**Kick-off: low autonomous carrier robot**

Plants and laboratories ask us for a small autonomous mobile robot that carries bins or their own test rigs between stations, among people. We will build about 60 a year. It sits in the middle of the market: cost matters, but downtime and safety matter more.

**Load and travel**
- Payload 100 kg: a 600 x 400 mm bin, or a rig bolted on top. Its centre may lie 80 mm lengthwise and 50 mm crosswise from the middle.
- 1.2 m/s on level indoor floors; ramps of 5%.
- All wheels stay on the floor when it is 10 mm out of level under any one of them.
- It follows taped floor lines in both directions.

**Size**
- At most 780 x 670 mm and 370 mm high, over everything that sticks out.
- It turns on the spot within a 1.4 m circle.
- Under 100 kg without load.

**Energy**
- 10 hours of loaded work on a charge.
- Full again in 8 hours at our existing inductive dock, or in 4 hours by cable. The dock's transmitter is centred 75 mm above the floor and 136 mm right of the centreline of a robot that drives in forwards.
- Batteries are changed from the side by one person, who lifts no more than 8 kg at a time.

**People and surroundings**
- It detects a 70 mm leg anywhere around it, no higher than 200 mm above the floor.
- It stops within 0.7 m from full speed. Safety functions to ISO 13849, PL d.
- 5 to 45 °C, IP30.

**Upkeep**
- Wheels wear, so they must be changed without taking the body apart.
- Customers will ask for changed tops and sensors. A change must not mean new tooling.

---

**What the loads ask of the wheels**

I plan for 80 kg of robot and 100 kg of payload, so 180 kg or 1,766 N. Rolling at a coefficient of 0.02 takes 35 N, a 5% ramp 88 N, and 0.5 m/s² of acceleration 90 N. Starting on the ramp needs all three: 213 N, or 8.5 N m at each of two 160 mm wheels. Stopping from 1.2 m/s in 0.8 s takes 0.48 m and 270 N. Bumps are counted as double weight.

**Three points on an uneven floor**

Drive wheels at mid-length with casters at both ends would turn in about 0.9 m. But on a floor 10 mm out of level they need springs to keep their grip, and they take the middle, where I want the batteries. The brief allows 1.4 m, so the drive wheels go toward the front, 195 mm ahead of the middle. The far rear corner then sweeps about 1.2 m.

Two casters fixed to the frame would make four rigid supports, and one wheel would hang over any dip. Instead both casters sit on a beam that rocks about a 12 mm pin on the centreline. The chassis stands on two drive wheels and the pin. The beam rocks 2.5° each way, which is 320 x sin 2.5° = 14 mm between casters. Then a horn on the beam meets a polyurethane buffer under the side rail.

With the payload at its rearmost limit and the caster wheels swivelled forward, the pin carries about 1,100 N. At double weight each caster bends the beam by 550 x 2 x 0.16 = 176 N m. The section through the bush hole has about 1.9 cm³, so it sees 93 MPa, before the local rise at the hole's edge. It is bent from 4 mm S355.

**Drive units that keep wheel load off the gearbox**

A 200 W motor gives 0.64 N m; a 20:1 planetary gearbox turns that into a rated 12 N m, with 24 N m peak. At 1.2 m/s the wheel turns at 143 rpm and the motor at 2,865 rpm, under its 3,000.

The most loaded drive wheel carries about 700 N, or 1,400 N over a bump. Fixed straight to the 14 mm gearbox shaft, the wheel would stand about 40 mm out and bend the shaft to some 200 MPa, with the gearbox bearings taking all of it. So each wheel has its own C45 axle in two 6005 bearings. The hub is hollow, and the outer bearing lies in the tyre's middle plane. A key passes torque only. The brake's 0.75 N m becomes 15 N m at the wheel, or 375 N for the pair. With 0.5 N m the pair would give 250 N, too little for the 270 + 88 = 358 N of a stop down a ramp.

**Seeing all round below 200 mm**

Scanners at outside corners would stand in the way of knocks and add to the width. I split the body into two boxes with an 18 mm slit between the panels, and let two scanners look out of it, one at the front left and one at the rear right, with planes 163 and 164 mm above the floor. The front one stands on the floor plate; the rear one hangs from the upper tray.

The slit leaves only about half a degree for tilt, less than a bent bracket can promise. Each scanner therefore sits on four hollow M10 x 1 levelling screws with lock nuts.

The upper box must stand on something that blocks little. Two 306 mm and two 110 mm lengths of profile, 20 mm high, carry it on an 8 mm aluminium bridge plate, and all cables between the boxes go up two acetal ducts beside them. Depth sensors in the end panels look for fork tines, which the scan planes miss. Two line cameras look down through floor windows, one for each direction.

**A frame for sixty a year**

A welded frame needs a jig, straightens badly and resists changes. Pressed or moulded shells need tools that 60 a year do not repay. I use sawn 20 x 20 mm 6063 profile with M5 end screws, and laser-cut sheet screwed to slot nuts. A new sensor or top then needs a new cutting file.

- Floor: 5 mm S235, with the heads of the M5 frame screws sunk underneath.
- Skin: 2 mm 304 stainless; brushing also breaks its cut edges. Corner panels are cut flat and rolled.
- Drive brackets, bulkheads, keel, hubs and bin stops: milled or turned 6061. Faces and bores that must be true to each other are cut in one set-up.
- Black bars and stop-button cups: nylon powder printing.

**Where the bin stands**

Two 20 x 20 mm rails run along the sides of the top, and a 20 x 40 mm rail lies across each end. A 600 mm bin rests 23 mm on each end rail. The 3 mm top plate carries these rails just inside the frame. With the bin's load off-centre, one end rail takes 630 N, doubled over a bump. About 28 mm from the frame, that bends the plate under the 424 mm rail to roughly 55 MPa. Rigs bolt into the slots; four 16 mm locating posts stand near the corners.

The posts end below the rail tops and cannot hold a bin. Four corner stops do, 15 mm high and with 2 mm of play. Each is held by two screws in the outer slot of an end rail, and comes off if a rig needs the room. All four are the same piece, turned over for every other corner.

**Energy in two hand loads**

Two 25.2 V, 25 Ah packs hold 1,260 Wh, or 12.6 hours at an average of 100 W. A single drawer would weigh about 11 kg, over the lifting limit. Two of about 5.5 kg enter from the two sides, on acetal guides, and mate blind plugs. One double leaf spring holds both home, and a solenoid bolt locks each.

The receiver gives 10 A and the charge socket 18 A; the robot at rest is taken to use 1.5 A meanwhile. That makes 50/8.5 = 5.9 hours and 50/16.5 = 3.0 hours, before the taper at the end of a charge. But the upper box's 66 W alone are 2.6 A, which makes 50/7.4 = 6.8 and 50/15.4 = 3.2 hours. The receiver sits in a window of the front panel, at the dock's given position.

**Stopping, power and heat**

Scanners and stop buttons feed a PL d controller on two channels. The drivers ramp down in 0.8 s under a speed monitor; then the torque is removed and the brakes close. The diodes between the packs and the drives let no braking energy back, about 130 J laden, so a shunt regulator takes it.

The upper box gives off about 66 W. A fan moves an estimated 36 m³/h from the slit to 2.4 mm vents, which warms the air by about 6 K on its way. No cable crosses a turning joint, and those in the ducts unplug in the upper box.

**Building it and reaching the wheels**

Stands, drive units, bulkheads and the beam group go onto the floor plate first, then posts, rails and bridge plate. The upper tray is wired on the bench and bolted on. Panels, top and cassettes follow.

The lower side rails stop behind the drive wheels. Take off one side panel and a small guard, undo six screws, and the wheel comes out sideways. Casters drop out through wells in the floor.

**Check against the brief**

The model below still lacks two changes asked for here: slower curves and IP30 housings with closed cable ducts. Both hold up its release.

- Payload and bin: main pieces calculated; strength of the whole to be load-tested. Friction alone would have to hold a loose bin with a coefficient of 1.5/9.81 = 0.15 in a ramp-down, and 375/1,766 = 0.21 under the brakes; the corner stops hold it on all four sides without that.
- Speed: met forwards at 24 V, 1.2 m/s at 2,865 motor rpm; with nearly flat packs, below 22.9 V, to be worked out from the motor's curve and tested. In reverse the speed monitor allows 0.6 m/s; the buyer must be asked if that is enough.
- Ramp: torque met, 8.5 of 12 N m. Grip isn't shown: with the load at its worst corner, the lighter drive wheel keeps about 666/2 - 981 x 50/442 = 222 N and must pass 107 N, so 0.48 before the slope takes more. The starting acceleration must be worked out for that, then tested.
- Uneven floor: met, 14 mm between casters for the 10 mm asked, and 11 mm with both wheels swivelled inward.
- Line following both ways: cameras fitted; to be tested.
- Size: met, 700 x 602 x 348 of 780 x 670 x 370 mm, over switch, light bands, handles and the screws of the bin stops.
- Turning circle: met, 1.2 of 1.4 m.
- Mass: met on estimate, under 100 kg. The plan is 80 kg, but it may come out nearer 86 kg; to be weighed.
- Running time: missed in steady driving, otherwise to be tested. Ten hours allow an average of 126 W; the upper box takes about 66 W, the two open brakes 18 W, and steady driving at full speed 35 x 1.2 = 42 W at the wheels. That is all 126 W, before losses and the other sensors, so ten hours can be reached only if the robot stands for part of the time. The buyer must say for how much; if the average stays over 126 W, the packs must grow.
- Charging: not shown. 6.8 of 8 hours and 3.2 of 4 leave out the taper, scanners and lights; which devices must sleep meanwhile is to be worked out, then tested.
- Battery change: met on estimate, 5.5 of 8 kg each.
- Leg detection: scan height met at 164 of 200 mm; cover close to the skin is to be tested.
- Stopping: a ramp-down of 1 s would take 0.6 m and leave 0.1 m, or about 80 ms, for scanner and controller to react. A safety scanner alone can take that long, so the ramp-down is set to 0.8 s: 1.2 x 0.8/2 = 0.48 m leaves 0.22 m, or about 180 ms. It takes 270 N, or 270 + 88 = 358 N down a ramp: 14.3 N m at each wheel, within the 24 N m peak. The brakes, which take over if a driver fails, give 375 N. With a robot of 86 kg the need is 370 N, so their torque tolerance must be worked out, as must PL d for each safety function to ISO 13849; distance and grip to be tested.
- Temperature: about 51 °C in the upper box at 45 °C outside; to be tested, once the ratings of all devices, and of the packs on charge, have been compared with their heat and with 5 °C.
- IP30: missed for the whole robot. The upper box has vents under 2.5 mm, but its cable ducts lead down into the lower box, which is open at wheels and cameras. The ducts must be closed round their cables, and each electrical part and plug in the lower box needs an IP30 housing, at a cost to be worked out.
- Wheel change and changes without tooling: met.
- Cost: not costed.

Two risks stay open. Drive wheels at one end can run light: in a reverse stop in a curve at 1.2 m/s², one may keep only about 95 N and need 56 N of grip. Polyurethane may not give that 0.59 on a dusty floor, and the ramp-down, at 1.5 m/s², and the brakes, at 2.1 m/s², ask for more. The speed monitor is set to 0.6 m/s in reverse and 75° a second, but must also hold the robot slower in curves; this is missed until the limit has been worked out for both. And with the whole rear on one caster over a bump, the beam may reach about 250 MPa of S355's 355; its hole edges and fatigue must be worked out. Both are estimates to be tested.

design.py (build123d, millimetres) builds the pieces and their assembly, and ends with product, the parts list, where each made piece names the folder of its shop programs. Its other words: bodies: what moves as one, the first standing still; joins: how the copies of a body hold; joints: a tree, each at 0 in the pose drawn; holds_by: the pair that keeps a setting, or hand, or load; stops: copies that meet at the end of a range; couples: gears, screws, belts and cables; rolls: how it runs on the floor; cables: drawn only; order: each copy with the way it comes from, and how far; show: about six seconds of the product at work; along: threaded on before the wire is fixed; bends: pressed aside as the other moves; carries: the load of its use; yearly: how many are made in a year; spec: the ratings, loads, sizes and flows of such a product; drives: what moves each axis; tools: tool points with their payload; unit: two parts of one bought reducer or screw. Part 1 of 4:

FILE: design.py
"""Low-profile autonomous mobile robot for a 100 kg payload: two profile frames with a scanner slit between them.

The drive wheels are at the front (-x), the rocking caster beam at the rear (+x); the near side is -y.
"""

import math

from build123d import *


SIDES = (-1, 1)  # near and far, or front and rear
CLEAR = {3: 3.4, 4: 4.5, 5: 5.5, 6: 6.6}
PITCH = {3: 0.5, 4: 0.7, 5: 0.8, 6: 1}
COUNTERSINK = {4: 9.2, 5: 11.4}
ON_FLOOR = (Align.CENTER, Align.CENTER, Align.MIN)
HANGING = (Align.CENTER, Align.CENTER, Align.MAX)

# Skin
LENGTH, WIDTH = 681, 548
SKIN = 2
CORNER_R = 36
PANEL_R = 3
EDGE_BREAK = 0.3  # on the cut edges of the skin and the plates
SEAM, CENTRE_SEAM = 1, 2
SKIRT_LOW, SKIRT_HIGH = 20, 150
UPPER_LOW, UPPER_HIGH = 168, 307.5
SKIRT_ROWS = (32, 57, 107, 132)
UPPER_ROWS, END_ROWS = (208, 298), (200, 298)
TAB_LOW, TAB_HIGH, LINTEL_STEP = 42.5, 121.5, 124.5
TAB_REACH, NOTCH_REACH = 8.5, 4.5
JAMB_REACH, LINTEL_REACH = 8, 5.5
LINTEL_SCREW_X = 25
FACE_X, FACE_Y = LENGTH / 2 - 2 * SKIN, WIDTH / 2 - SKIN

# Frame
PROFILE = 20
SLOT, LIP, CAVITY, SLOT_DEPTH, CORE_BORE, PROFILE_R = 6.2, 1.8, 11, 6.5, 4.2, 1
COUNTERBORE, END_THREAD = 9, 15
SIDE_Y, END_X = FACE_Y - PROFILE / 2, FACE_X - PROFILE / 2
CORNER_POST_X, DOOR_POST_XS, END_POST_Y = 290, (-95, 105), 224
POST_XS = (-CORNER_POST_X, *DOOR_POST_XS, CORNER_POST_X)
POST_L = 95
CORNER_POST_L = POST_L + PROFILE
LOWER_RAIL_L, LOWER_RAIL_X = CORNER_POST_X - DOOR_POST_XS[0] + PROFILE, (CORNER_POST_X + DOOR_POST_XS[0]) / 2
GUARD_SPAN, GUARD_X = CORNER_POST_X + DOOR_POST_XS[0] - PROFILE, (DOOR_POST_XS[0] - CORNER_POST_X) / 2
GUARD_W, GUARD_LEG, GUARD_SCREW_DROP = 19, 38, 30
SIDE_RAIL_L, END_RAIL_L, CROSS_RAIL_L = 2 * CORNER_POST_X + PROFILE, 2 * END_POST_Y + PROFILE, 2 * SIDE_Y - PROFILE
CROSS_X = 140
PLATE_GAP = 0.5
FLOOR_Z, FLOOR_T = 22, 5
BASE = FLOOR_Z + FLOOR_T
DECK = BASE + POST_L + PROFILE
HATCH_X, HATCH_SIZE, HATCH_T, HATCH_LAP, HATCH_SCREW_Y = -169, (106, 320), 2, 12, 140
BRIDGE_T, BRIDGE_FRONT, BRIDGE_REAR, BRIDGE_Y = 8, -160, 165, 251
COVER_T, COVER_SCREW_XS, COVER_SCREW_YS = 6, (-65, 5, 75, 140, 210, 280), (90, 140, 190)
TRAY_Z, TRAY_T = DECK + BRIDGE_T + PROFILE, 3
TRAY = TRAY_Z + TRAY_T
ROOF = TRAY + POST_L + 2 * PROFILE
TOP_T, TOP_SCREW_PITCH, TOP_SCREW_Y = 3, 130, 214
TOP = ROOF + TOP_T

# Central support
LONG_SPACER_L, LONG_SPACER_Y, LONG_SPACER_FIX = 306, 135, 60
SHORT_SPACER_L, SHORT_SPACER_Y, SHORT_SPACER_FIX, SHORT_SPACER_BOLT = 110, 241, 18, 40
DUCT_Y, DUCT_D, DUCT_SPIGOT, DUCT_BORE, DUCT_HOLE = 70, 60, 54, 48, 54.5

# Load rails
LOAD_RAIL_L, LOAD_RAIL_Y, LOAD_SCREW_XS = 520, 244, (-220, 0, 220)
END_LOAD_L, END_LOAD_X, END_LOAD_SCREW_Y = 424, 297, 150
CAP_T, CAP_PEG, CAP_PEG_L = 2, 4.29, 7
LOCATOR_X, LOCATOR_Y, LOCATOR_D, LOCATOR_H, LOCATOR_FOOT = 304, 238, 16, 9, 17.5
BIN_X, BIN_Y, BIN_PLAY = 300, 200, 2  # half of a 600 x 400 bin, and its play at each stop
BIN_STOP_H, BIN_STOP_LOW, BIN_STOP_SCREW_YS = 15, 160, (170, 205)

# Light band and black bars
BAND_Z, BAND_H, BAND_T = 177.5, 14, 8.5
BAND_LEAD_U, BAND_LEAD_Z, BAND_PIN, BAND_PIN_L = 35, TRAY + PROFILE / 2, 3.5, 10  # the band's plug
BAND_RAIL_L, BAND_RAIL_X, BAND_RAIL_U = 180, 200, 135
BAND_RAIL_HALF = [(0, 5), (0.8, 5), (0.8, 1.5), (2, 1.5), (2, 2.1), (3.5, 1.2)]  # out from the panel, and height
BAR_L, BAR_H, BAR_T, BAR_BEVEL = 200, 20, 10, 5
BAR_HOOK_X, BAR_HOOK_W, BAR_HOOK_T, BAR_BARB = 60, 10, 1.2, 0.5
BAR_TONGUE_L, BAR_TONGUE_T, BAR_TONGUE_LEAD = 7.6, 2, 1

# Drive wheels
AXLE_X, WHEEL_D, WHEEL_W, WHEEL_Y = -195, 160, 52, 194
AXLE_Z = WHEEL_D / 2
WHEEL_GAP = (1.5, 3)
HUB_D, HUB_INSIDE, HUB_WEB, HUB_LIP, HUB_PRESS = 100, 88, 6, 2, 0.08  # the tyre seat is knurled
HUB_PILOT, HUB_PCD, HUB_WINDOW, HUB_WINDOW_PCD = 25, 44, 10, 70
BRACKET_Y, BRACKET_T, BRACKET_NOSE, BRACKET_SHOULDER = 178, 12, -245, 100
BRACKET_SCREW_XS, BRACKET_DOWEL_XS, BRACKET_TOP_X = (-232, -175, -118), (-208, -145), -130
DOWEL_D, DOWEL_BORE, DOWEL_DEPTH, DOWEL_SEAT = 5, 4.97, 11, 5.1  # tight in the bracket; a hole and a slot in the floor
GEAR_PILOT, GEAR_PCD, GEAR_SHAFT, GEAR_SHAFT_L, GEAR_L, GEAR_D, RATIO = 50, 70, 14, 35, 80, 60, 20
KEY_W, KEY_L, KEY_START, KEY_SEAT, KEYWAY_TO = 5, 20, 13, 4, 9.3  # DIN 6885 key 5 x 5
BEARING_BORE, BEARING_D, BEARING_W, BEARING_SPLIT, BEARING_GAP = 25, 47, 12, 32, 13  # 6005-2RS
HOUSING_FLANGE, HOUSING_FLANGE_T, HOUSING_D, HOUSING_L, HOUSING_SPIGOT_L, HOUSING_SHOULDER, HOUSING_THROAT = 84, 8, 60, 46, 4, 4, 42
CIRCLIP_T, CIRCLIP_GROOVE, CIRCLIP_GROOVE_W = 1.75, 49.5, 1.9  # DIN 472, 47 x 1.75
AXLE_SHOULDER, AXLE_FLANGE, AXLE_FLANGE_T, AXLE_THREAD_L, AXLE_THREAD_PITCH = 31, 58, 7, 7, 1.5
AXLE_RELIEF, AXLE_RELIEF_W, LOCK_NUT_L = 22.7, 3, 8  # the relief ends under the bearing; the nut stands half out of the housing
SLIP, SEAT_GRIP, LEAD_IN = 0.03, 0.01, 0.5
HOUSING_Y = BRACKET_Y + BRACKET_T - HOUSING_SPIGOT_L
BEARING_YS = (HOUSING_Y + HOUSING_SHOULDER, HOUSING_Y + HOUSING_SHOULDER + BEARING_W + BEARING_GAP)
AXLE_Y = BEARING_YS[0] - LOCK_NUT_L
SEAT_END = BEARING_YS[1] + BEARING_W - AXLE_Y
AXLE_FACE = WHEEL_Y + WHEEL_W - HUB_WEB - AXLE_Y
MOTOR_D, MOTOR_L, MOTOR_PCD, MOTOR_SHAFT, MOTOR_SHAFT_L, REAR_SHAFT = 90, 40, 76, 10, 22, 8
BRAKE_D, BRAKE_L, BRAKE_PCD, ENCODER_D, ENCODER_L, ENCODER_PCD = 70, 20, 62, 38, 14, 46
MOTOR_Y = BRACKET_Y - GEAR_L
BRAKE_Y = MOTOR_Y - MOTOR_L
ENCODER_Y = BRAKE_Y - BRAKE_L
ENCODER_FORK = 30  # its two plugs stand so many degrees to each side
PLUG_H, SIGNAL_PLUG, MOTOR_PLUG, POWER_PLUG = 8, 9, 12, 15  # height, and widths
TOP_SPEED = 1200

# Bulkheads and keel
BULKHEAD_L, BULKHEAD_H, BULKHEAD_T = 503, DECK - BASE, 10
BULKHEAD_EDGE_YS, BULKHEAD_ROWS = (-235, -150, 0, 150, 235), (58, 112)
WINDOW_Y, WINDOW_Z, WINDOW_L, WINDOW_H, WINDOW_R = 69, 119, 102, 26, 9
KEEL_T, KEEL_R, KEEL_FOOT, KEEL_ARCH, KEEL_ARCH_TOP = 20, 6, 250, (135, 215), 72
KEEL_NOTCH, KEEL_NOTCH_Z, KEEL_BOSS_LOW, KEEL_BOSS_HIGH = 160, 102, 105, 136
KEEL_FLOOR_XS, KEEL_TOP_XS = (122, 232), (126, 150)
FRAME_THREAD, SPRING_THREAD, HANDLE_THREAD, CASSETTE_THREAD = 14, 10, 8.5, 11  # depths

# Caster beam
CASTER_X, CASTER_Y, CASTER_TRAIL, CASTER_D, CASTER_W = 222, 160, 32, 125, 32
CASTER_PLATE, CASTER_HOLES, CASTER_HOLE, CASTER_WELL = (80, 100, 3), (60, 80), 9, 196
CASTER_RACE, CASTER_CROWN, CASTER_RIVET = 8, 12, 14.5  # depths under the mounting face
BEAM_TOP, BEAM_T, BEAM_R, BEAM_W, BEAM_L, BEAM_GAP = 146, 4, 7.5, 108, 490, 3
BEAM_UNDER = BEAM_TOP - BEAM_T
# The flanges are deepest at the pivot and rise over the circles that the wheels swivel in
BEAM_BELLY, BEAM_BELLY_Y, BEAM_SKIRT, BEAM_SKIRT_YS = 106, 45, 126, (135, 200)
PIVOT_Z, PIVOT_D, PIVOT_L, PIVOT_PLAY, PIVOT_GROOVE, PIVOT_GROOVE_W = 121, 12, 110, 0.04, 10, 6
BUSH_D, BUSH_PRESS, BUSH_FLANGE, BUSH_FLANGE_T = 16, 0.04, 22, 1.5
BUSH_BORE = PIVOT_D + 0.05  # pressing closes it by 0.035
KEEL_BOSS = BEAM_W / 2 - BEAM_T - BUSH_FLANGE_T - 0.5
# The beam rocks freely, by 14 between the casters, so the robot stands on three points and no drive wheel is lifted.
# Beyond that a horn on each flange presses a buffer up against the side rail.
ROCK, HORN_Y, HORN_TIP, HORN_ROOT = 2.5, 269, 12, 16
BUFFER_W, BUFFER_T, BUFFER_L = 18, 5, CORNER_POST_X - DOOR_POST_XS[1] - PROFILE - 1
BUFFER_FACE = DECK - PROFILE - BUFFER_T

# Battery cassettes
DOOR_X, DOOR_Z, DOOR_W, DOOR_H, DOOR_T, DOOR_SCREWS = 5, 59.5, 183, 79, 3, (156, 50)
HANDLE_L, HANDLE_GRIP, HANDLE_OUT, HANDLE_T, HANDLE_FOOT, HANDLE_WALL, HANDLE_SCREW_X = 78, 42, 26, 9, 14, 4, 32.5
CASSETTE_W, CASSETTE_L, CASSETTE_LOW, CASSETTE_HIGH, CASSETTE_SIDE_T = 170, 230, 29, 95, 15
CASSETTE_GROOVE, CASSETTE_GROOVE_DEPTH, CASSETTE_RIM, CASSETTE_SHEET_T = 2.4, 3, 1.5, 2
CASSETTE_POCKET, CASSETTE_POCKET_R, CASSETTE_LEAD = (190, 46, 9), 8, (4, 1)
BACK_T, BACK_TAB_W, BACK_TAB_Z = 4, 60, 98
PACK, PACK_SCREW_PITCH, PACK_GAP = (CASSETTE_W - 2 * CASSETTE_SIDE_T, 54, 200), 140, 8
CASSETTE_MID, CASSETTE_TRAVEL = (CASSETTE_LOW + CASSETTE_HIGH) / 2, 240
PLUG_BODY, PLUG_SCREW_X, SOCKET_SCREW_X = (48, 18), 29, 43
PACK_PLUG, PLUG_TAIL, LEAD_LOOP = (-40, 21.5, -11), (38, 15, 19), (58, 29)  # the leads lie in a U behind the pack
GUIDE_L, GUIDE_Y, GUIDE_T, GUIDE_WEB, GUIDE_PLAY, GUIDE_SCREW_PITCH = 200, 150, 16, 9.5, 0.6, 120
GUIDE_FLARE, GUIDE_ANGLE, GUIDE_RAMP = 42, 15, 28  # the mouth opens to the door posts and the sill
GUIDE_Z = CASSETTE_MID + GUIDE_PLAY / 2
LOCK_SIZE, LOCK_SCREWS, BOLT_D, BOLT_HOLE, BOLT_BITE, BOLT_STROKE, BOLT_PLAY = (26, 30, 45), 44, 10, 11, 5, 6, 1
LOCK_Y = FACE_Y - (CASSETTE_L + CASSETTE_POCKET[0]) / 2 + BOLT_PLAY + BOLT_D / 2
BLOCK_W, BLOCK_T, BLOCK_TOP, BLOCK_FOOT_X, BLOCK_SPRING_X = 104, 12, 101, 25, 10
DETENT_T, DETENT_W, DETENT_R, DETENT_DROP, DETENT_HOLD, DETENT_LEAD, DETENT_PRELOAD = 0.8, 40, 3.2, 8, 55, 35, 0.6

# Sensors, drivers and charging receiver
# The scanners stand diagonally, both with their plane in the slit: each sees one end and the flank beside it.
FRONT_SCANNER_AT, FRONT_SCANNER_Z, FRONT_SCANNER_TURN = (-278, -85), 90, 190
REAR_SCANNER_AT, REAR_SCANNER_Z, REAR_SCANNER_TURN = (271, 203), 237, 26  # it hangs from the upper box
SCANNER_BODY, SCANNER_NECK, SCANNER_H, SCANNER_HEAD_D, SCANNER_FLAT, SCANNER_SCREWS = (64, 80), 55, 78, 76, 28, (40, 56)  # scan plane at 73
SCANNER_SHOULDER, FRONT_SCANNER_HOLE, REAR_SCANNER_HOLE, SCANNER_GAP = 49, 81, 79, 2.4  # room for levelling
# Each scanner is clamped on four hollow levelling screws with lock nuts, which set its plane level and at its height in the slit:
# 1 up or down, 1.5 degrees each way, and a quarter of a degree for a sixth of a turn
JACK_D, JACK_PITCH, JACK_L, JACK_BORE, JACK_GAP = 10, 1, 12, 6, 2
JACK_FLATS, JACK_HEAD, JACK_RELIEF, JACK_RELIEF_W, JACK_NUT = 13, 4, 8.6, 2, (16, 5)
BRACKET_SHEET, STAND_SHEET = 2, 3
STAND_H, STAND_FOOT, STAND_SCREW_OUT = FRONT_SCANNER_Z - JACK_GAP - BASE, 22, 13
STANDS = {"Scanner stand": ((FRONT_SCANNER_AT[0], -40), 196, 70), "Camera stand": ((302, 0), 116, 44)}  # place, span, width
HANGER_W, HANGER_NOSE, HANGER_BACK, HANGER_FOOT, HANGER_SCREWS = 76, 30, 36, 28, (-53, 44)
CAMERA_XS, CAMERA_SIZE, CAMERA_SCREW_Y, CAMERA_LENS = (-285, STANDS["Camera stand"][0][0]), (40, 50, 26), 19, 24
CAMERA_WINDOW, KEY_HOLE = (32, 104), 8
DRIVER_Y, DRIVER_Z, DRIVER_SIZE, DRIVER_SCREW_X = 70, 60, (92, 56, 28), 52
DRIVER_PLUGS = {"supply": (-32, POWER_PLUG), "motor": (-8, MOTOR_PLUG), "encoder": (12, 6), "control": (34, SIGNAL_PLUG)}  # place and width: each fits one lead only
RECEIVER_U, RECEIVER_Z, RECEIVER_SIZE, RECEIVER_SINK, RECEIVER_SCREWS = -136, 75, (110, 84, 38), 18, (90, 60)
RECEIVER_BACK = RECEIVER_SIZE[2] + RECEIVER_SINK - SKIN
RECEIVER_GLAND, RECEIVER_FOOT, RECEIVER_FOOT_SCREWS = 22, 30, (70, 19)

# Upper end panels: places along the panel and heights
PANEL_HOLE = 22.3
STOP_AT, RESET_AT, SIGNAL_AT, ANTENNA_AT, RELEASE_AT = (140, 240.5), (72, 215), (-76, 215), (0, 212), (-38, 215)
SPEAKER_AT, FORK_SENSOR_AT, BREAKER_AT, CHARGE_AT = (-135, 245), (0, 256), (-192, 256), (-192, 211)
CUP_HOLE, CUP_FLANGE, CUP_FLANGE_T, CUP_PCD, CUP_DEPTH, CUP_WALL, CUP_MOUTH, CUP_FLOOR = 72, 92, 8, 82, 20, 3, 66, 56
SPEAKER_SCREWS, SPEAKER_DEPTH, GRILLE_D, GRILLE_SLOT, GRILLE_PITCH = 52, 28, 52, 3, 6
FORK_SENSOR, FORK_SCREW_X, FORK_BRACKET_W, FORK_FOOT_X = (90, 25, 25), 22.5, 30, 63
ROCKER, BREAKER_SCREWS = (16, 30), 44
VENT_SLOT, VENT_PITCH, VENT_WEB = 2.4, 5, 5  # under 2.5, for IP30
VENTS = [((0, 280), 43, 4, 3), ((200.5, 242), 21, 1, 17), ((38.5, 217.5), 35, 1, 8)]  # middle, slot length, columns and rows: 2700 mm2 a panel

# Upper tray
DIN_Y, DIN_L, DIN_SCREW_X, DIN_SHOULDER, DIN_NOSE, DIN_ROW = 185, 250, 117, 48, 62, 31  # TS35 x 7.5 rail
DIN_UNITS = {  # side, places along the rail, width, plugs along each shoulder, and how many of these are power plugs
    "Fuse block": (-1, (-78,), 72, (-27, -9, 9, 27), 4),
    "Distribution block": (-1, (-23,), 36, (-9, 9), 2),
    "Contactor": (-1, (14, 51), 36, (-8, 11), 1),
    "Converter": (-1, (90,), 40, (-10, 10), 0),
    "Safety controller": (1, (-60,), 117, (-51, -34, -17, 0, 17, 34, 51), 0),
    "Speed monitor": (1, (22,), 45, (-11, 11), 0),
    "Drive terminals": (1, (59,), 27, (-7, 7), 0),
    "Audio amplifier": (1, (96,), 45, (-11, 11), 0),
}
NOSE_PLUGS = {"Fuse block": ((0,), POWER_PLUG), "Safety controller": ((8, 25, 42), SIGNAL_PLUG), "Drive terminals": ((0,), SIGNAL_PLUG)}  # places, width
END_CLAMP_W, END_CLAMP_XS = 6, {-1: (-117, 113), 1: (-121.5, 121.5)}
TRAY_UNITS = {  # place, size, screws, plugs, and how many of these are power plugs
    "Computer": ((212, 30), (100, 180, 48), (70, 194), [(-38, (k - 5.5) * 15) for k in range(12)] + [(38, 82.5)], 0),
    "Router": ((-205, 70), (84, 110, 30), (50, 124), [(x, y) for x in (-28, 28) for y in (-30, 30)], 0),
    "Pack selector": ((-205, -125), (84, 110, 34), (50, 124), [(x, y) for x in (26, -26) for y in (36, 0, -36)], 5),
    "Release unit": ((212, -165), (84, 110, 45), (50, 124), [(x, y) for x in (-28, 28) for y in (39, 13, -13, -39)][:7], 0),
    "Shunt regulator": ((-78, -100), (66, 60, 34), (80, 30), [(-22, -18), (-22, 18)], 1),
}
FAN_AT, FAN_SIZE, FAN_T, FAN_BORE, FAN_HUB, FAN_SCREWS, FAN_PLUG = (DOOR_X, 0), 80, 25, 76, 34, 71.5, (44, 0)
BOARD_T, BOARD_LIFT, BOARD_MARGIN, BOARD_HOLE, STANDOFF_D = 1.6, 7, 5, 3.2, 4.2
BOARDS = {"Light board": ((-85, 0), (70, 110)), "Distribution board": ((88, 9), (60, 128))}
BOARD_PLUGS = {
    "Light board": {"J1": (-19, 42), "J2": (-23, -12), "J3": (23, -12), "J4": (-13, -44), "J5": (13, -44), "J6": (25, 14)},
    "Distribution board": {"J1": (-17, -45), **{f"J{k + 2}": (19, (k - 2.5) * 18) for k in range(6)}},
}
BOARD_PLUG_H = 7


# ---------------------------------------------------------------- shared features


def facing(at, way, x=None):
    """A place whose own z points the given way."""
    return Plane(origin=at, x_dir=x, z_dir=way).location


def grid(dx, dy, at=(0, 0)):
    return [(at[0] + i * dx / 2, at[1] + j * dy / 2) for i in SIDES for j in SIDES]


def pair(x, y=0):
    return [(-x, y), (x, y)]


def circle_of(diameter, count, start=0):
    angles = [math.radians(start + 360 * k / count) for k in range(count)]
    return [(diameter / 2 * math.cos(a), diameter / 2 * math.sin(a)) for a in angles]


def shifted(points, by):
    return [(x + by[0], y + by[1]) for x, y in points]


def turned(points, angle):
    return [tuple(Vector(p).rotate(Axis.Z, angle))[:2] for p in points]


def outline(points, radius=0, plane=Plane.XY):
    """A closed sketch through the points; a third number gives a corner a radius of its own."""
    turning = sum(a[0] * b[1] - b[0] * a[1] for a, b in zip(points, [*points[1:], points[0]]))
    with BuildSketch(plane) as sketch:
        Polygon(*[p[:2] for p in points][:: 1 if turning > 0 else -1], align=None)
        for p in points:
            if r := p[2] if len(p) > 2 else radius:
                fillet(sketch.vertices().sort_by_distance((p[0], p[1], 0))[0], r)
    return sketch.sketch


def bent_section(points, thickness, radius, plane=Plane.XZ):
    """The section of bent sheet: the points are the corners of one skin, and the metal lies to their left."""
    ways = [(Vector(b) - Vector(a)).normalized() for a, b in zip(points, points[1:])]
    one, other = [], []
    for p, u, v in zip(points, [ways[0], *ways], [*ways, ways[-1]]):
        mitre = Vector(-u.Y - v.Y, u.X + v.X) * (thickness / (1 + u.dot(v)))
        turn = u.cross(v).Z
        radii = (0, 0) if abs(turn) < 1e-9 else (radius + thickness, radius) if turn > 0 else (radius, radius + thickness)
        one.append((*p, radii[0]))
        other.append((p[0] + mitre.X, p[1] + mitre.Y, radii[1]))
    return outline(one + other[::-1], plane=plane)


def chamfered(corners):
    """The points (diameter, z) of a turned contour; a third number chamfers that corner."""
    points = []
    for k, (d, z, *size) in enumerate(corners):
        for other in (corners[k - 1], corners[(k + 1) % len(corners)]) if size else [None]:
            step = Vector((other[0] - d) / 2, other[1] - z).normalized() * size[0] if other else Vector()
            points.append((d + 2 * step.X, z + step.Y))
    return points


def half_section(corners):
    return outline([(d / 2, z) for d, z in chamfered(corners)], plane=Plane.XZ)


def drill(places, diameter, depth=None):
    """Holes along -z of each place: blind if a depth is given."""
    with Locations(*places):
        if depth:
            Cylinder(diameter / 2, depth, align=HANGING, mode=Mode.SUBTRACT)
        else:
            Hole(diameter / 2)


def tap(places, size, depth):
    """Blind threads, drilled three pitches deeper."""
    drill(places, size, depth)
    drill(places, size - PITCH[size], depth + 3 * PITCH[size])


def countersink(places, size):
    with Locations(*places):
        CounterSinkHole(CLEAR[size] / 2, COUNTERSINK[size] / 2, counter_sink_angle=90)


def break_edges(sheet, size, skins=2):
    """Chamfers the cut edges round the largest faces of a sheet piece; with a size of 0 it stays as the laser leaves it."""
    edges = [edge for face in sheet.faces().sort_by(SortBy.AREA)[-skins:] for edge in face.edges()]
    if size:
        chamfer([edge for edge in edges if edges.count(edge) == 1], size)


def on_top(points, z):
    return [Pos(x, y, z) for x, y in points]


def underneath(points, z=0):
    return [facing((x, y, z), (0, 0, -1), (1, 0, 0)) for x, y in points]


def block(size, at, mode=Mode.ADD):
    """A box that stands on the given point."""
    with Locations(at):
        Box(*size, align=ON_FLOOR, mode=mode)


def barrel(diameter, z0, z1, mode=Mode.ADD):
    with Locations((0, 0, min(z0, z1))):
        Cylinder(diameter / 2, abs(z1 - z0), align=ON_FLOOR, mode=mode)


def plugs(places, width=SIGNAL_PLUG):
    """Keyed plugs, each in its socket."""
    with Locations(*places):
        Box(width + 2, 13, 2, align=ON_FLOOR)
        Box(width, 11, PLUG_H, align=ON_FLOOR)
        with Locations((0, 6, 2)):
            Box(3, 2, 4, align=ON_FLOOR)


# ---------------------------------------------------------------- hole patterns that two pieces share

POSTS = [(x, s * SIDE_Y) for s in SIDES for x in POST_XS] + grid(2 * END_X, 2 * END_POST_Y)
FRONT_CORNERS = [(-CORNER_POST_X, s * SIDE_Y) for s in SIDES]
LOWER_POSTS = [p for p in POSTS if p not in FRONT_CORNERS]
LOWER_RAIL_BORES = [x - LOWER_RAIL_X for x in POST_XS[1:]]
HATCH_SCREWS = [p for k in (-1, 0, 1) for p in pair((HATCH_SIZE[0] + HATCH_LAP) / 2, k * HATCH_SCREW_Y)]
BRACKET_MID = BRACKET_Y + BRACKET_T / 2
BULKHEAD_EDGES = [(x, y) for x in DOOR_POST_XS for y in BULKHEAD_EDGE_YS]
DOWELS = [(x, s * BRACKET_MID) for s in SIDES for x in BRACKET_DOWEL_XS]
STAND_FEET = {name: grid(width - 20, span + 2 * STAND_SCREW_OUT, at) for name, (at, span, width) in STANDS.items()}
FLOOR_SCREWS = (
    POSTS
    + BULKHEAD_EDGES
    + [(x, s * BRACKET_MID) for s in SIDES for x in BRACKET_SCREW_XS]
    + [(x, 0) for x in KEEL_FLOOR_XS]
    + shifted(pair(BLOCK_FOOT_X), (DOOR_X, 0))
    + STAND_FEET["Scanner stand"]
    + STAND_FEET["Camera stand"]
)
SCANNER_HOLES = grid(*SCANNER_SCREWS)
FRONT_SCANNER_HOLES = shifted(turned(SCANNER_HOLES, FRONT_SCANNER_TURN), FRONT_SCANNER_AT)
HANGER_HOLES = [(HANGER_SCREWS[0], s * HANGER_SCREWS[1] / 2) for s in SIDES]
HANGER_FEET = shifted(turned(HANGER_HOLES, REAR_SCANNER_TURN), REAR_SCANNER_AT)
RECEIVER_FOOT_X = -FACE_X - SKIN + RECEIVER_BACK + RECEIVER_FOOT_SCREWS[1]
FOOT_SCREWS = [(RECEIVER_FOOT_X, -RECEIVER_U + s * RECEIVER_FOOT_SCREWS[0] / 2) for s in SIDES]
FLOOR_HATCH_SCREWS = shifted(HATCH_SCREWS, (HATCH_X, 0))
CAMERA_HOLES = [(0, s * CAMERA_SCREW_Y) for s in SIDES]
BRIDGE_SCREWS = BULKHEAD_EDGES + [(BRACKET_TOP_X, s * BRACKET_MID) for s in SIDES] + [(x, 0) for x in KEEL_TOP_XS]
SPACER_SCREWS = grid(2 * LONG_SPACER_FIX, 2 * LONG_SPACER_Y) + grid(2 * SHORT_SPACER_FIX, 2 * SHORT_SPACER_Y)
LONG_BOLTS, SHORT_BOLTS = grid(2 * CROSS_X, 2 * LONG_SPACER_Y), grid(2 * SHORT_SPACER_BOLT, 2 * SHORT_SPACER_Y)
DUCTS = [(DOOR_X, s * DUCT_Y) for s in SIDES]
COVER_SIDE_SCREWS = [(x, s * SIDE_Y) for x in COVER_SCREW_XS for s in SIDES]
COVER_END_SCREWS = [p for y in COVER_SCREW_YS for p in grid(2 * END_X, 2 * y)]
TOP_SIDE_SCREWS = [(k * TOP_SCREW_PITCH, s * SIDE_Y) for s in SIDES for k in range(-2, 3)]
TOP_END_SCREWS = [(e * END_X, k * TOP_SCREW_Y) for e in SIDES for k in (-1, 0, 1)]
LOAD_SCREWS = [(x, s * LOAD_RAIL_Y) for s in SIDES for x in LOAD_SCREW_XS]
END_LOAD_SCREWS = [p for e in SIDES for p in grid(PROFILE, 2 * END_LOAD_SCREW_Y, (e * END_LOAD_X, 0))]
LOCATORS = grid(2 * LOCATOR_X, 2 * LOCATOR_Y)
BIN_STOP_HOLES = [(END_LOAD_X + PROFILE / 2, y) for y in BIN_STOP_SCREW_YS]  # over the outer slot of an end load rail
BIN_STOP_SCREWS = [p for x, y in BIN_STOP_HOLES for p in grid(2 * x, 2 * y)]
DIN_SCREWS = grid(2 * DIN_SCREW_X, 2 * DIN_Y)
UNIT_SCREWS = [p for at, _, screws, _, _ in TRAY_UNITS.values() for p in grid(*screws, at)]
FAN_HOLES = grid(FAN_SCREWS, FAN_SCREWS)
STANDOFFS = [p for at, size in BOARDS.values() for p in grid(size[0] - 2 * BOARD_MARGIN, size[1] - 2 * BOARD_MARGIN, at)]
BEAM_BOLTS = [p for s in SIDES for p in grid(*CASTER_HOLES, (0, s * CASTER_Y))]
GUIDE_SCREW_YS = [s * GUIDE_Y + k * GUIDE_SCREW_PITCH / 2 for s in SIDES for k in SIDES]
DRIVER_SCREW_YS = [s * DRIVER_Y + k * DRIVER_SCREW_X for s in SIDES for k in SIDES]
LOCK_HOLES = [(0, s * LOCK_SCREWS / 2) for s in SIDES]
CUP_SCREWS = circle_of(CUP_PCD, 3, 90)
DEVICE_SCREWS = shifted(CUP_SCREWS, STOP_AT) + grid(SPEAKER_SCREWS, SPEAKER_SCREWS, SPEAKER_AT) + shifted(pair(FORK_FOOT_X), FORK_SENSOR_AT)
BREAKER_HOLES = [(BREAKER_AT[0], BREAKER_AT[1] + s * BREAKER_SCREWS / 2) for s in SIDES]


# ---------------------------------------------------------------- profiles


def profile_corners(cells=1):
    """The outline of 20 mm slot-6 profile, one or two cells wide, as (x, y, radius)."""
    half, core = PROFILE / 2, PROFILE / 2 - SLOT_DEPTH
    foot = core - 1.05
    wing = [(SLOT / 2, half), (SLOT / 2, half - LIP), (CAVITY / 2, half - LIP), (CAVITY / 2, core + CAVITY / 2 - foot), (foot, core)]
    slot = wing + [(-x, y) for x, y in wing[::-1]]
    reach = (cells - 1) * half
    side = [(reach + y, -x, 0) for x, y in slot] + [(reach + half, half, PROFILE_R)]
    side += [(x + c, y, 0) for c in profile_cores(cells)[::-1] for x, y in slot] + [(-reach - half, half, PROFILE_R)]
    return side + [(-x, -y, r) for x, y, r in side]


def profile_cores(cells):
    return [(k - (cells - 1) / 2) * PROFILE for k in range(cells)]


WIDE_PROFILE_VOID = [(x * i, y * j) for i, j, way in ((1, 1, 1), (-1, 1, -1), (-1, -1, 1), (1, -1, -1)) for x, y in [(6.5, 2.45), (3, 5.95), (3, 8.2)][::way]]


def profile_section(cells=1, plane=Plane.YZ):
    with BuildSketch(plane) as section:
        add(outline(profile_corners(cells)))
        with Locations(*[(c, 0) for c in profile_cores(cells)]):
            Circle(CORE_BORE / 2, mode=Mode.SUBTRACT)
        if cells == 2:
            add(outline(WIDE_PROFILE_VOID), mode=Mode.SUBTRACT)
    return section.sketch


def rail(length, counterbored=(), through=(), sideways=(), lead_holes=(), tapped=False, cells=1):
    """Profile along x. Counterbores reach down to the core, from +z or, sideways, from +y."""
    with BuildPart() as piece:
        extrude(profile_section(cells), length / 2, both=True)
        seats = [Pos(x, 0, PROFILE / 2) for x in counterbored] + [facing((x, PROFILE / 2, 0), (0, 1, 0)) for x in sideways]
        if seats:
            drill(seats, COUNTERBORE, SLOT_DEPTH)
            drill(seats, CLEAR[5])
        if through:
            drill([Pos(x, 0, 0) for x in through], CLEAR[5])
        if lead_holes:
            drill([facing((x, 0, 0), (0, 1, 0)) for x in lead_holes], CLEAR[5])
        if tapped:
            drill([facing((e * length / 2, 0, 0), (e, 0, 0)) for e in SIDES], 5, END_THREAD)
    return piece.part


def make_post(length=POST_L):
    return rail(length, tapped=True)


def make_lower_side_rail():
    """It ends behind the drive wheel, which comes out sideways."""
    return rail(LOWER_RAIL_L, counterbored=LOWER_RAIL_BORES)


def make_upper_side_rail(hand=1):
    return rail(SIDE_RAIL_L, counterbored=[hand * x for x in POST_XS], sideways=(-CROSS_X, CROSS_X))


def make_end_rail():
    return rail(END_RAIL_L, counterbored=(-END_POST_Y, END_POST_Y))


def make_tray_end_rail():
    return rail(END_RAIL_L, through=(-END_POST_Y, END_POST_Y), lead_holes=(BAND_LEAD_U,))


def make_tray_side_rail():
    return rail(SIDE_RAIL_L, through=POST_XS, sideways=(-CROSS_X, CROSS_X))


def make_cross_rail():
    return rail(CROSS_RAIL_L, counterbored=(-LONG_SPACER_Y, LONG_SPACER_Y), tapped=True)


def make_long_spacer():
    return rail(LONG_SPACER_L, counterbored=(-LONG_SPACER_FIX, LONG_SPACER_FIX), through=(-CROSS_X, CROSS_X))


def make_short_spacer():
    return rail(SHORT_SPACER_L, counterbored=(-SHORT_SPACER_FIX, SHORT_SPACER_FIX), through=(-SHORT_SPACER_BOLT, SHORT_SPACER_BOLT))


def make_load_rail():
    return rail(LOAD_RAIL_L)


def make_end_load_rail():
    return rail(END_LOAD_L, cells=2)


# ---------------------------------------------------------------- plates

PLATE_X, PLATE_Y, PLATE_R = FACE_X - PLATE_GAP, FACE_Y - PLATE_GAP, CORNER_R - SKIN - PLATE_GAP
WELL_Y = WHEEL_Y - WHEEL_GAP[0]


def wheel_chord(z):
    """Half the length of the opening that a drive wheel needs at that height."""
    return math.ceil(math.sqrt((WHEEL_D / 2) ** 2 - (z - AXLE_Z) ** 2)) + WHEEL_GAP[1]


def make_floor_plate(edge_break=EDGE_BREAK):
    with BuildPart() as plate:
        with BuildSketch():
            RectangleRounded(2 * PLATE_X, 2 * PLATE_Y, PLATE_R)
            with Locations(*[(AXLE_X, s * PLATE_Y) for s in SIDES]):
                RectangleRounded(2 * wheel_chord(BASE), 2 * (PLATE_Y - WELL_Y), PANEL_R, mode=Mode.SUBTRACT)
            with Locations((HATCH_X, 0)):
                RectangleRounded(*HATCH_SIZE, HATCH_LAP, mode=Mode.SUBTRACT)
            with Locations(*DOWELS[1::2]):
                SlotOverall(DOWEL_SEAT + 2, DOWEL_SEAT + 0.1, mode=Mode.SUBTRACT)
            with Locations(*[(CASTER_X, s * CASTER_Y) for s in SIDES]):
                Circle(CASTER_WELL / 2, mode=Mode.SUBTRACT)
            with Locations(*[(x, 0) for x in CAMERA_XS]):
                RectangleRounded(*CAMERA_WINDOW, 8, mode=Mode.SUBTRACT)
        extrude(amount=FLOOR_T)
        drill(FRONT_SCANNER_HOLES, KEY_HOLE)  # ways to the front scanner's screws
        break_edges(plate, edge_break)
        countersink(underneath(FLOOR_SCREWS), 5)
        drill(DOWELS[::2], DOWEL_SEAT)
        drill(FOOT_SCREWS, 5)
        drill(FLOOR_HATCH_SCREWS, 4)
    return plate.part


def make_hatch_cover(edge_break=EDGE_BREAK):  # under the gearmotors, brakes and drivers
    with BuildPart() as cover:
        with BuildSketch():
            RectangleRounded(*[size + 2 * HATCH_LAP for size in HATCH_SIZE], HATCH_LAP)
        extrude(amount=HATCH_T)
        break_edges(cover, edge_break)
        drill(HATCH_SCREWS, CLEAR[4])
    return cover.part


def make_bridge_plate(edge_break=EDGE_BREAK):
    well = AXLE_X + wheel_chord(DECK)
    side = [(BRIDGE_FRONT, WELL_Y), (well, WELL_Y), (well, BRIDGE_Y), (BRIDGE_REAR, BRIDGE_Y)]
    with BuildPart() as plate:
        extrude(outline(side + [(x, -y) for x, y in side[::-1]], 4), BRIDGE_T)
        drill(DUCTS, DUCT_HOLE)
        break_edges(plate, edge_break)
        countersink(on_top(BRIDGE_SCREWS, BRIDGE_T), 5)
        drill(SPACER_SCREWS + LONG_BOLTS + SHORT_BOLTS, 5)
    return plate.part


def make_front_cover(edge_break=EDGE_BREAK):
    edge, well = BRIDGE_FRONT - SEAM, AXLE_X - wheel_chord(DECK)
    side = [(-PLATE_X, PLATE_Y, PLATE_R), (well, PLATE_Y), (well, WELL_Y), (edge, WELL_Y)]
    with BuildPart() as cover:
        extrude(outline(side + [(x, -y, *r) for x, y, *r in side[::-1]], PANEL_R), COVER_T)
        drill([FRONT_SCANNER_AT], FRONT_SCANNER_HOLE)
        break_edges(cover, edge_break)
        drill([p for p in COVER_END_SCREWS if p[0] < 0], CLEAR[4])
        countersink(on_top(FRONT_CORNERS, COVER_T), 5)
    return cover.part


def make_rear_cover(edge_break=EDGE_BREAK):
    """Its two arms lie on the side rails, beside the caster beam and the bridge plate."""
    tip, arm, beam = LOWER_RAIL_X - LOWER_RAIL_L / 2, BRIDGE_Y + SEAM, CASTER_X + BEAM_W / 2 + BEAM_GAP
    side = [(PLATE_X, PLATE_Y, PLATE_R), (tip, PLATE_Y), (tip, arm), (beam, arm)]
    with BuildPart() as cover:
        extrude(outline(side + [(x, -y, *r) for x, y, *r in side[::-1]], PANEL_R), COVER_T)
        break_edges(cover, edge_break)
        drill(COVER_SIDE_SCREWS + [p for p in COVER_END_SCREWS if p[0] > 0], CLEAR[4])
    return cover.part


def make_tray(edge_break=EDGE_BREAK):
    with BuildSketch(Pos(*REAR_SCANNER_AT) * Rot(0, 0, REAR_SCANNER_TURN)) as scanner_hole:
        Circle(REAR_SCANNER_HOLE / 2)
        with Locations((-SCANNER_FLAT - SCANNER_GAP, 0)):
            Rectangle(SCANNER_HEAD_D, SCANNER_HEAD_D, align=(Align.MAX, Align.CENTER), mode=Mode.SUBTRACT)
    with BuildPart() as tray:
        with BuildSketch():
            RectangleRounded(2 * PLATE_X, 2 * PLATE_Y, PLATE_R)
        extrude(amount=TRAY_T)
        extrude(scanner_hole.sketch, TRAY_T, mode=Mode.SUBTRACT)
        drill(DUCTS, DUCT_HOLE)
        drill([FAN_AT], FAN_BORE)
        break_edges(tray, edge_break)
        drill(HANGER_FEET, 5)
        drill(shifted(FAN_HOLES, FAN_AT), 4)
        drill(POSTS + LONG_BOLTS + SHORT_BOLTS, CLEAR[5])
        drill(DIN_SCREWS + UNIT_SCREWS, 3)
        drill(STANDOFFS, STANDOFF_D)
    return tray.part


def make_top_plate(edge_break=EDGE_BREAK):
    with BuildPart() as plate:
        with BuildSketch():
            RectangleRounded(LENGTH, WIDTH, CORNER_R + SKIN)
        extrude(amount=TOP_T)
        break_edges(plate, edge_break)
        drill(TOP_SIDE_SCREWS + TOP_END_SCREWS + LOAD_SCREWS + END_LOAD_SCREWS, CLEAR[4])
        drill(LOCATORS, CLEAR[6])
    return plate.part


# ---------------------------------------------------------------- panels


def door_post(end):
    return DOOR_POST_XS[end > 0]


def side_panel_screws(end):
    return [(end * CORNER_POST_X, z) for z in SKIRT_ROWS[1:3]] + [(door_post(end), z) for z in SKIRT_ROWS[0:3:2]]


def lintel_screws(end):
    return [(door_post(end), SKIRT_ROWS[3]), (end * LINTEL_SCREW_X, SKIRT_ROWS[3])]


def make_side_panel(end, edge_break=EDGE_BREAK):
    gap = SEAM / 2
    tab, notch = end * (CORNER_POST_X - TAB_REACH - gap), end * (CORNER_POST_X + NOTCH_REACH - gap)
    jamb, step = door_post(end) - end * (JAMB_REACH - gap), door_post(end) + end * (LINTEL_REACH + gap)
    corners = [(tab, SKIRT_LOW), (jamb, SKIRT_LOW), (jamb, LINTEL_STEP - gap), (step, LINTEL_STEP - gap), (step, SKIRT_HIGH), (tab, SKIRT_HIGH)]
    corners += [(tab, TAB_HIGH - gap), (notch, TAB_HIGH - gap), (notch, TAB_LOW + gap), (tab, TAB_LOW + gap)]
    with BuildPart() as panel:
        extrude(outline(corners, PANEL_R), SKIN)
        break_edges(panel, edge_break)
        drill(side_panel_screws(end), CLEAR[4])
    return panel.part


def make_lintel_panel(end, edge_break=EDGE_BREAK):
    gap, low, seam = SEAM / 2, DOOR_Z + DOOR_H / 2 + SEAM, end * CENTRE_SEAM / 2
    jamb, step = door_post(end) - end * (JAMB_REACH + gap), door_post(end) + end * (LINTEL_REACH - gap)
    corners = [(seam, low), (jamb, low), (jamb, LINTEL_STEP + gap), (step, LINTEL_STEP + gap), (step, SKIRT_HIGH), (seam, SKIRT_HIGH)]
    with BuildPart() as panel:
        extrude(outline(corners, PANEL_R), SKIN)
        break_edges(panel, edge_break)
        drill(lintel_screws(end), CLEAR[4])
    return panel.part


def wrapped_panel(edge, side_screws, end_rows, hand, edge_break, windows=()):
    """A panel that lies on the side, outer face at z = 0, and is rolled round the corner onto the end post."""
    reach, tail = FACE_X + SKIN, WIDTH / 2 - END_POST_Y + PROFILE / 2
    low, high = edge[0][1], edge[-1][1]
    with BuildPart() as panel:
        extrude(bent_section([(0, 0), (reach, 0), (reach, tail)], SKIN, CORNER_R - SKIN), ROOF, both=True)
        extrude(outline([*edge, (reach + 1, high, 0), (reach + 1, low, 0)], PANEL_R), tail, mode=Mode.INTERSECT)
        break_edges(panel, edge_break, skins=6)  # side, corner and end, outside and inside
        drill(side_screws, CLEAR[4])
        drill([facing((reach, z, WIDTH / 2 - END_POST_Y), (1, 0, 0)) for z in end_rows], CLEAR[4], SKIN)
        for x, z in windows:
            block((BAR_HOOK_W + 3, SLOT + 2, SKIN), (x, z, 0), Mode.SUBTRACT)
        if hand < 0:
            mirror(about=Plane.XZ, mode=Mode.REPLACE)
    return panel.part


def make_corner_panel(hand, edge_break=EDGE_BREAK):
    gap = SEAM / 2
    tab, notch = CORNER_POST_X - TAB_REACH + gap, CORNER_POST_X + NOTCH_REACH + gap
    edge = [(tab, SKIRT_LOW), (tab, TAB_LOW - gap), (notch, TAB_LOW - gap), (notch, TAB_HIGH + gap), (tab, TAB_HIGH + gap), (tab, SKIRT_HIGH)]
    return wrapped_panel(edge, [(CORNER_POST_X, z) for z in SKIRT_ROWS[::3]], SKIRT_ROWS[::3], hand, edge_break)


def make_upper_panel(end, side, edge_break=EDGE_BREAK):
    edge = [(CENTRE_SEAM / 2, UPPER_LOW), (CENTRE_SEAM / 2, UPPER_HIGH)]
    screws = [(x, z) for x in (abs(door_post(end)), CORNER_POST_X) for z in UPPER_ROWS]
    return wrapped_panel(edge, screws, END_ROWS, end * side, edge_break, [(BAR_HOOK_X, TRAY + PROFILE / 2)])


def end_panel_screws(rows):
    return [p for z in rows for p in pair(END_POST_Y, z)]


def end_panel_blank(low, high):
    with BuildSketch() as blank:
        with Locations((0, (low + high) / 2)):
            RectangleRounded(END_RAIL_L, high - low, PANEL_R)
    return blank.sketch


def make_lower_end_panel(end, edge_break=EDGE_BREAK):
    with BuildPart() as panel:
        with BuildSketch():
            add(end_panel_blank(SKIRT_LOW, SKIRT_HIGH))
            if end < 0:  # window of the charging receiver
                with Locations((RECEIVER_U, RECEIVER_Z)):
                    RectangleRounded(RECEIVER_SIZE[0] + 3, RECEIVER_SIZE[1] + 3, 6, mode=Mode.SUBTRACT)
        extrude(amount=SKIN)
        break_edges(panel, edge_break)
        drill(end_panel_screws(SKIRT_ROWS[::3]), CLEAR[4])
    return panel.part

def make_upper_end_panel(end, edge_break=EDGE_BREAK):
    with BuildPart() as panel:
        with BuildSketch():
            add(end_panel_blank(UPPER_LOW, UPPER_HIGH))
            with Locations(FORK_SENSOR_AT):
                RectangleRounded(FORK_SENSOR[0] + 2, FORK_SENSOR[1] + 2, 6, mode=Mode.SUBTRACT)
            for y in [k * GRILLE_PITCH for k in range(-3, 4)]:
                with Locations((SPEAKER_AT[0], SPEAKER_AT[1] + y)):
                    SlotOverall(round(math.sqrt(GRILLE_D**2 - 4 * y * y)), GRILLE_SLOT, mode=Mode.SUBTRACT)
            for middle, length, columns, rows in VENTS:
                with Locations(middle), GridLocations(length + VENT_WEB, VENT_PITCH, columns, rows):
                    SlotOverall(length, VENT_SLOT, mode=Mode.SUBTRACT)
            if end > 0:
                with Locations(BREAKER_AT):
                    RectangleRounded(ROCKER[0] + 1, ROCKER[1] + 1, 1, mode=Mode.SUBTRACT)
        extrude(amount=SKIN)
        drill([STOP_AT], CUP_HOLE)
        break_edges(panel, edge_break)
        drill([RESET_AT, SIGNAL_AT, ANTENNA_AT] + [CHARGE_AT, RELEASE_AT] * (end > 0), PANEL_HOLE)
        drill(end_panel_screws(END_ROWS) + DEVICE_SCREWS + BREAKER_HOLES * (end > 0), CLEAR[4])
        drill([(BAND_LEAD_U, BAND_LEAD_Z)], CLEAR[5])
    return panel.part


def make_black_bar():
    """Two rigid tongues and two barbed arms reach through the panels into the slot of the rail behind; the tongues lead."""
    half, slot = BAR_H / 2, TRAY + PROFILE / 2 - UPPER_LOW - BAR_H / 2
    low, catch, root = slot - SLOT / 2 + 0.05, -SKIN - LIP - 0.1, BAR_T - 2.5
    arm = [(low, root), (low, catch + 0.1), (low - BAR_BARB - 0.05, catch - 0.25), (low + 0.5, catch - 2.5), (low + BAR_HOOK_T, catch - 2.5), (low + BAR_HOOK_T, root)]
    high, tip = slot + SLOT / 2 - 0.1, -BAR_TONGUE_L
    tongue = [(high, 0), (high, tip + 1.5 * BAR_TONGUE_LEAD), (high - BAR_TONGUE_LEAD, tip), (high - BAR_TONGUE_T, tip), (high - BAR_TONGUE_T, 0)]
    with BuildPart() as bar:
        section = [(-half, 0), (half, 0), (half, BAR_T - BAR_BEVEL), (half - BAR_BEVEL, BAR_T), (-half, BAR_T)]
        extrude(outline(section, plane=Plane.YZ), BAR_L / 2, both=True)
        for x in (-BAR_HOOK_X, BAR_HOOK_X):
            block((BAR_HOOK_W + 3, BAR_HOOK_T + 3, root), (x, low + BAR_HOOK_T / 2, 0), Mode.SUBTRACT)
            for hook in (arm, tongue):
                extrude(outline(hook, plane=Plane.YZ.offset(x)), BAR_HOOK_W / 2, both=True)
    return bar.part


LOCATOR_PROFILE = [(6, 0), (LOCATOR_FOOT, 0), (LOCATOR_FOOT, 1.5), (LOCATOR_D, 2.25), (LOCATOR_D, LOCATOR_H, 0.4), (6, LOCATOR_H)]


def make_locating_post():
    with BuildPart() as post:
        revolve(half_section(LOCATOR_PROFILE), Axis.Z)
    return post.part


def make_bin_stop():
    """It reaches round one corner of the bin; turned over, it fits the next corner."""
    tip, inside, outside = END_LOAD_X - PROFILE, BIN_X + BIN_PLAY, END_LOAD_X + PROFILE
    side, end = BIN_Y + BIN_PLAY, END_LOAD_L / 2
    corners = [(outside, BIN_STOP_LOW), (outside, end), (tip, end), (tip, side), (inside, side), (inside, BIN_STOP_LOW)]
    with BuildPart() as stop:
        extrude(outline(corners, PANEL_R), BIN_STOP_H)
        break_edges(stop, 1)
        drill(BIN_STOP_HOLES, CLEAR[4])
    return stop.part


DUCT_L = PROFILE + 2 * BRIDGE_T
DUCT_PROFILE = [
    (DUCT_BORE, 0, 1), (DUCT_SPIGOT, 0, 0.5), (DUCT_SPIGOT, BRIDGE_T), (DUCT_D, BRIDGE_T), (DUCT_D, DUCT_L - BRIDGE_T - 0.5),
    (DUCT_SPIGOT, DUCT_L - BRIDGE_T - 0.5), (DUCT_SPIGOT, DUCT_L, 0.5), (DUCT_BORE, DUCT_L, 1),
]


def make_cable_duct():
    with BuildPart() as duct:
        revolve(half_section(DUCT_PROFILE), Axis.Z)
    return duct.part


CUP_PROFILE = [
    (PANEL_HOLE, -CUP_DEPTH), (CUP_FLOOR, -CUP_DEPTH), (CUP_MOUTH, SKIN), (CUP_HOLE - 0.8, SKIN), (CUP_HOLE - 0.8, 0), (CUP_FLANGE, 0),
    (CUP_FLANGE, -CUP_FLANGE_T), (CUP_MOUTH + 2, -CUP_FLANGE_T), (CUP_FLOOR + 2 * CUP_WALL, -CUP_DEPTH - CUP_WALL), (PANEL_HOLE, -CUP_DEPTH - CUP_WALL),
]


def make_stop_button_cup():
    with BuildPart() as cup:
        revolve(half_section(CUP_PROFILE), Axis.Z)
        drill(CUP_SCREWS, 5)
    return cup.part


# ---------------------------------------------------------------- inner frame: plates stand on their lower edge, y is the height

FRONT_WALL, REAR_WALL = DOOR_POST_XS[0] - BULKHEAD_T / 2, DOOR_POST_XS[1] + BULKHEAD_T / 2


def in_edge(points, way, thickness):
    """Places on the edge of a plate, in the middle of its thickness."""
    return [facing((x, y, thickness / 2), (*way, 0)) for x, y in points]


BULKHEAD_SINKS = [(y, z) for y in (-BRACKET_MID, 0, BRACKET_MID) for z in BULKHEAD_ROWS]
BOLT_WAYS = pair(LOCK_Y, GUIDE_Z)
BULKHEAD_THREADS = sorted([(y, GUIDE_Z) for y in GUIDE_SCREW_YS] + [(y, DRIVER_Z) for y in DRIVER_SCREW_YS] + [p for at in BOLT_WAYS for p in shifted(LOCK_HOLES, at)])


def make_bulkhead():  # z = 0 is the face away from the cassettes
    with BuildPart() as wall:
        with BuildSketch():
            with Locations((0, (BASE + DECK) / 2)):
                Rectangle(BULKHEAD_L, BULKHEAD_H)
            with Locations(*pair(WINDOW_Y, WINDOW_Z)):
                RectangleRounded(WINDOW_L, WINDOW_H, WINDOW_R, mode=Mode.SUBTRACT)
        extrude(amount=BULKHEAD_T)
        countersink(on_top(BULKHEAD_SINKS, BULKHEAD_T), 5)
        drill(BULKHEAD_THREADS, 4)
        drill(BOLT_WAYS, BOLT_HOLE)
        for z, way in ((BASE, (0, -1)), (DECK, (0, 1))):
            tap(in_edge([(y, z) for y in BULKHEAD_EDGE_YS], way, BULKHEAD_T), 5, FRAME_THREAD)
    return wall.part


KEEL_OUTLINE = [
    (REAR_WALL, BASE), (KEEL_ARCH[0], BASE), (KEEL_ARCH[0], KEEL_ARCH_TOP, 12), (KEEL_ARCH[1], KEEL_ARCH_TOP, 12), (KEEL_ARCH[1], BASE),
    (KEEL_FOOT, BASE), (KEEL_FOOT, KEEL_BOSS_LOW, KEEL_R), (CASTER_X + KEEL_BOSS, KEEL_BOSS_LOW), (CASTER_X + KEEL_BOSS, KEEL_BOSS_HIGH),
    (CASTER_X - KEEL_BOSS, KEEL_BOSS_HIGH), (CASTER_X - KEEL_BOSS, KEEL_NOTCH_Z, KEEL_R), (KEEL_NOTCH, KEEL_NOTCH_Z, KEEL_R), (KEEL_NOTCH, DECK), (REAR_WALL, DECK),
]
KEEL_BORE = in_edge([(CASTER_X + KEEL_BOSS, PIVOT_Z)], (1, 0), KEEL_T)
KEEL_THREADS = (
    in_edge([(x, BASE) for x in KEEL_FLOOR_XS], (0, -1), KEEL_T)
    + in_edge([(x, DECK) for x in KEEL_TOP_XS], (0, 1), KEEL_T)
    + in_edge([(REAR_WALL, z) for z in BULKHEAD_ROWS], (-1, 0), KEEL_T)
)


def make_keel():
    with BuildPart() as keel:
        extrude(outline(KEEL_OUTLINE), KEEL_T)
        tap(KEEL_THREADS, 5, FRAME_THREAD)
        with Locations(*KEEL_BORE):
            CounterSinkHole(PIVOT_D / 2, PIVOT_D / 2 + LEAD_IN, 2 * KEEL_BOSS, 90)
        drill(in_edge([(CASTER_X, KEEL_BOSS_HIGH)], (0, 1), KEEL_T), 5, KEEL_BOSS_HIGH - PIVOT_Z)
    return keel.part


def make_socket_block():
    with BuildPart() as piece:
        block((BLOCK_W, BLOCK_TOP - BASE, BLOCK_T), (0, (BASE + BLOCK_TOP) / 2, 0))
        drill(pair(SOCKET_SCREW_X, DOOR_Z), 4)
        tap(in_edge(pair(BLOCK_FOOT_X, BASE), (0, -1), BLOCK_T), 5, FRAME_THREAD)
        tap(in_edge(pair(BLOCK_SPRING_X, BLOCK_TOP), (0, 1), BLOCK_T), 4, SPRING_THREAD)
    return piece.part


# ---------------------------------------------------------------- drive unit: z is the axle, pointing outward

BRACKET_OUTLINE = [
    (BRACKET_NOSE, BASE), (FRONT_WALL, BASE), (FRONT_WALL, DECK), (BRIDGE_FRONT, DECK), (AXLE_X - 20, DECK - 14, 20), (BRACKET_NOSE, BRACKET_SHOULDER, 20),
]
GEAR_SCREWS = circle_of(GEAR_PCD, 4, 45)
HUB_SCREWS, HUB_WINDOWS = circle_of(HUB_PCD, 6, 30), circle_of(HUB_WINDOW_PCD, 6)
MOTOR_SCREWS = circle_of(MOTOR_PCD, 4)
BRAKE_SCREWS = circle_of(BRAKE_PCD, 3, 60)
ENCODER_SCREWS = circle_of(ENCODER_PCD, 2, 90)
BRACKET_THREADS = (
    in_edge([(x, BASE) for x in BRACKET_SCREW_XS], (0, -1), BRACKET_T)
    + in_edge([(BRACKET_TOP_X, DECK)], (0, 1), BRACKET_T)
    + in_edge([(FRONT_WALL, z) for z in BULKHEAD_ROWS], (1, 0), BRACKET_T)
)


def make_drive_bracket():
    with BuildPart() as bracket:
        extrude(outline(BRACKET_OUTLINE), BRACKET_T)
        drill([(AXLE_X, AXLE_Z)], GEAR_PILOT)
        chamfer(bracket.edges().filter_by(GeomType.CIRCLE).filter_by(lambda e: abs(e.radius - GEAR_PILOT / 2) < 0.01), LEAD_IN)
        drill(shifted(GEAR_SCREWS, (AXLE_X, AXLE_Z)), CLEAR[5])
        tap(BRACKET_THREADS, 5, FRAME_THREAD)
        drill(in_edge([(x, BASE) for x in BRACKET_DOWEL_XS], (0, -1), BRACKET_T), DOWEL_BORE, DOWEL_DEPTH)
    return bracket.part
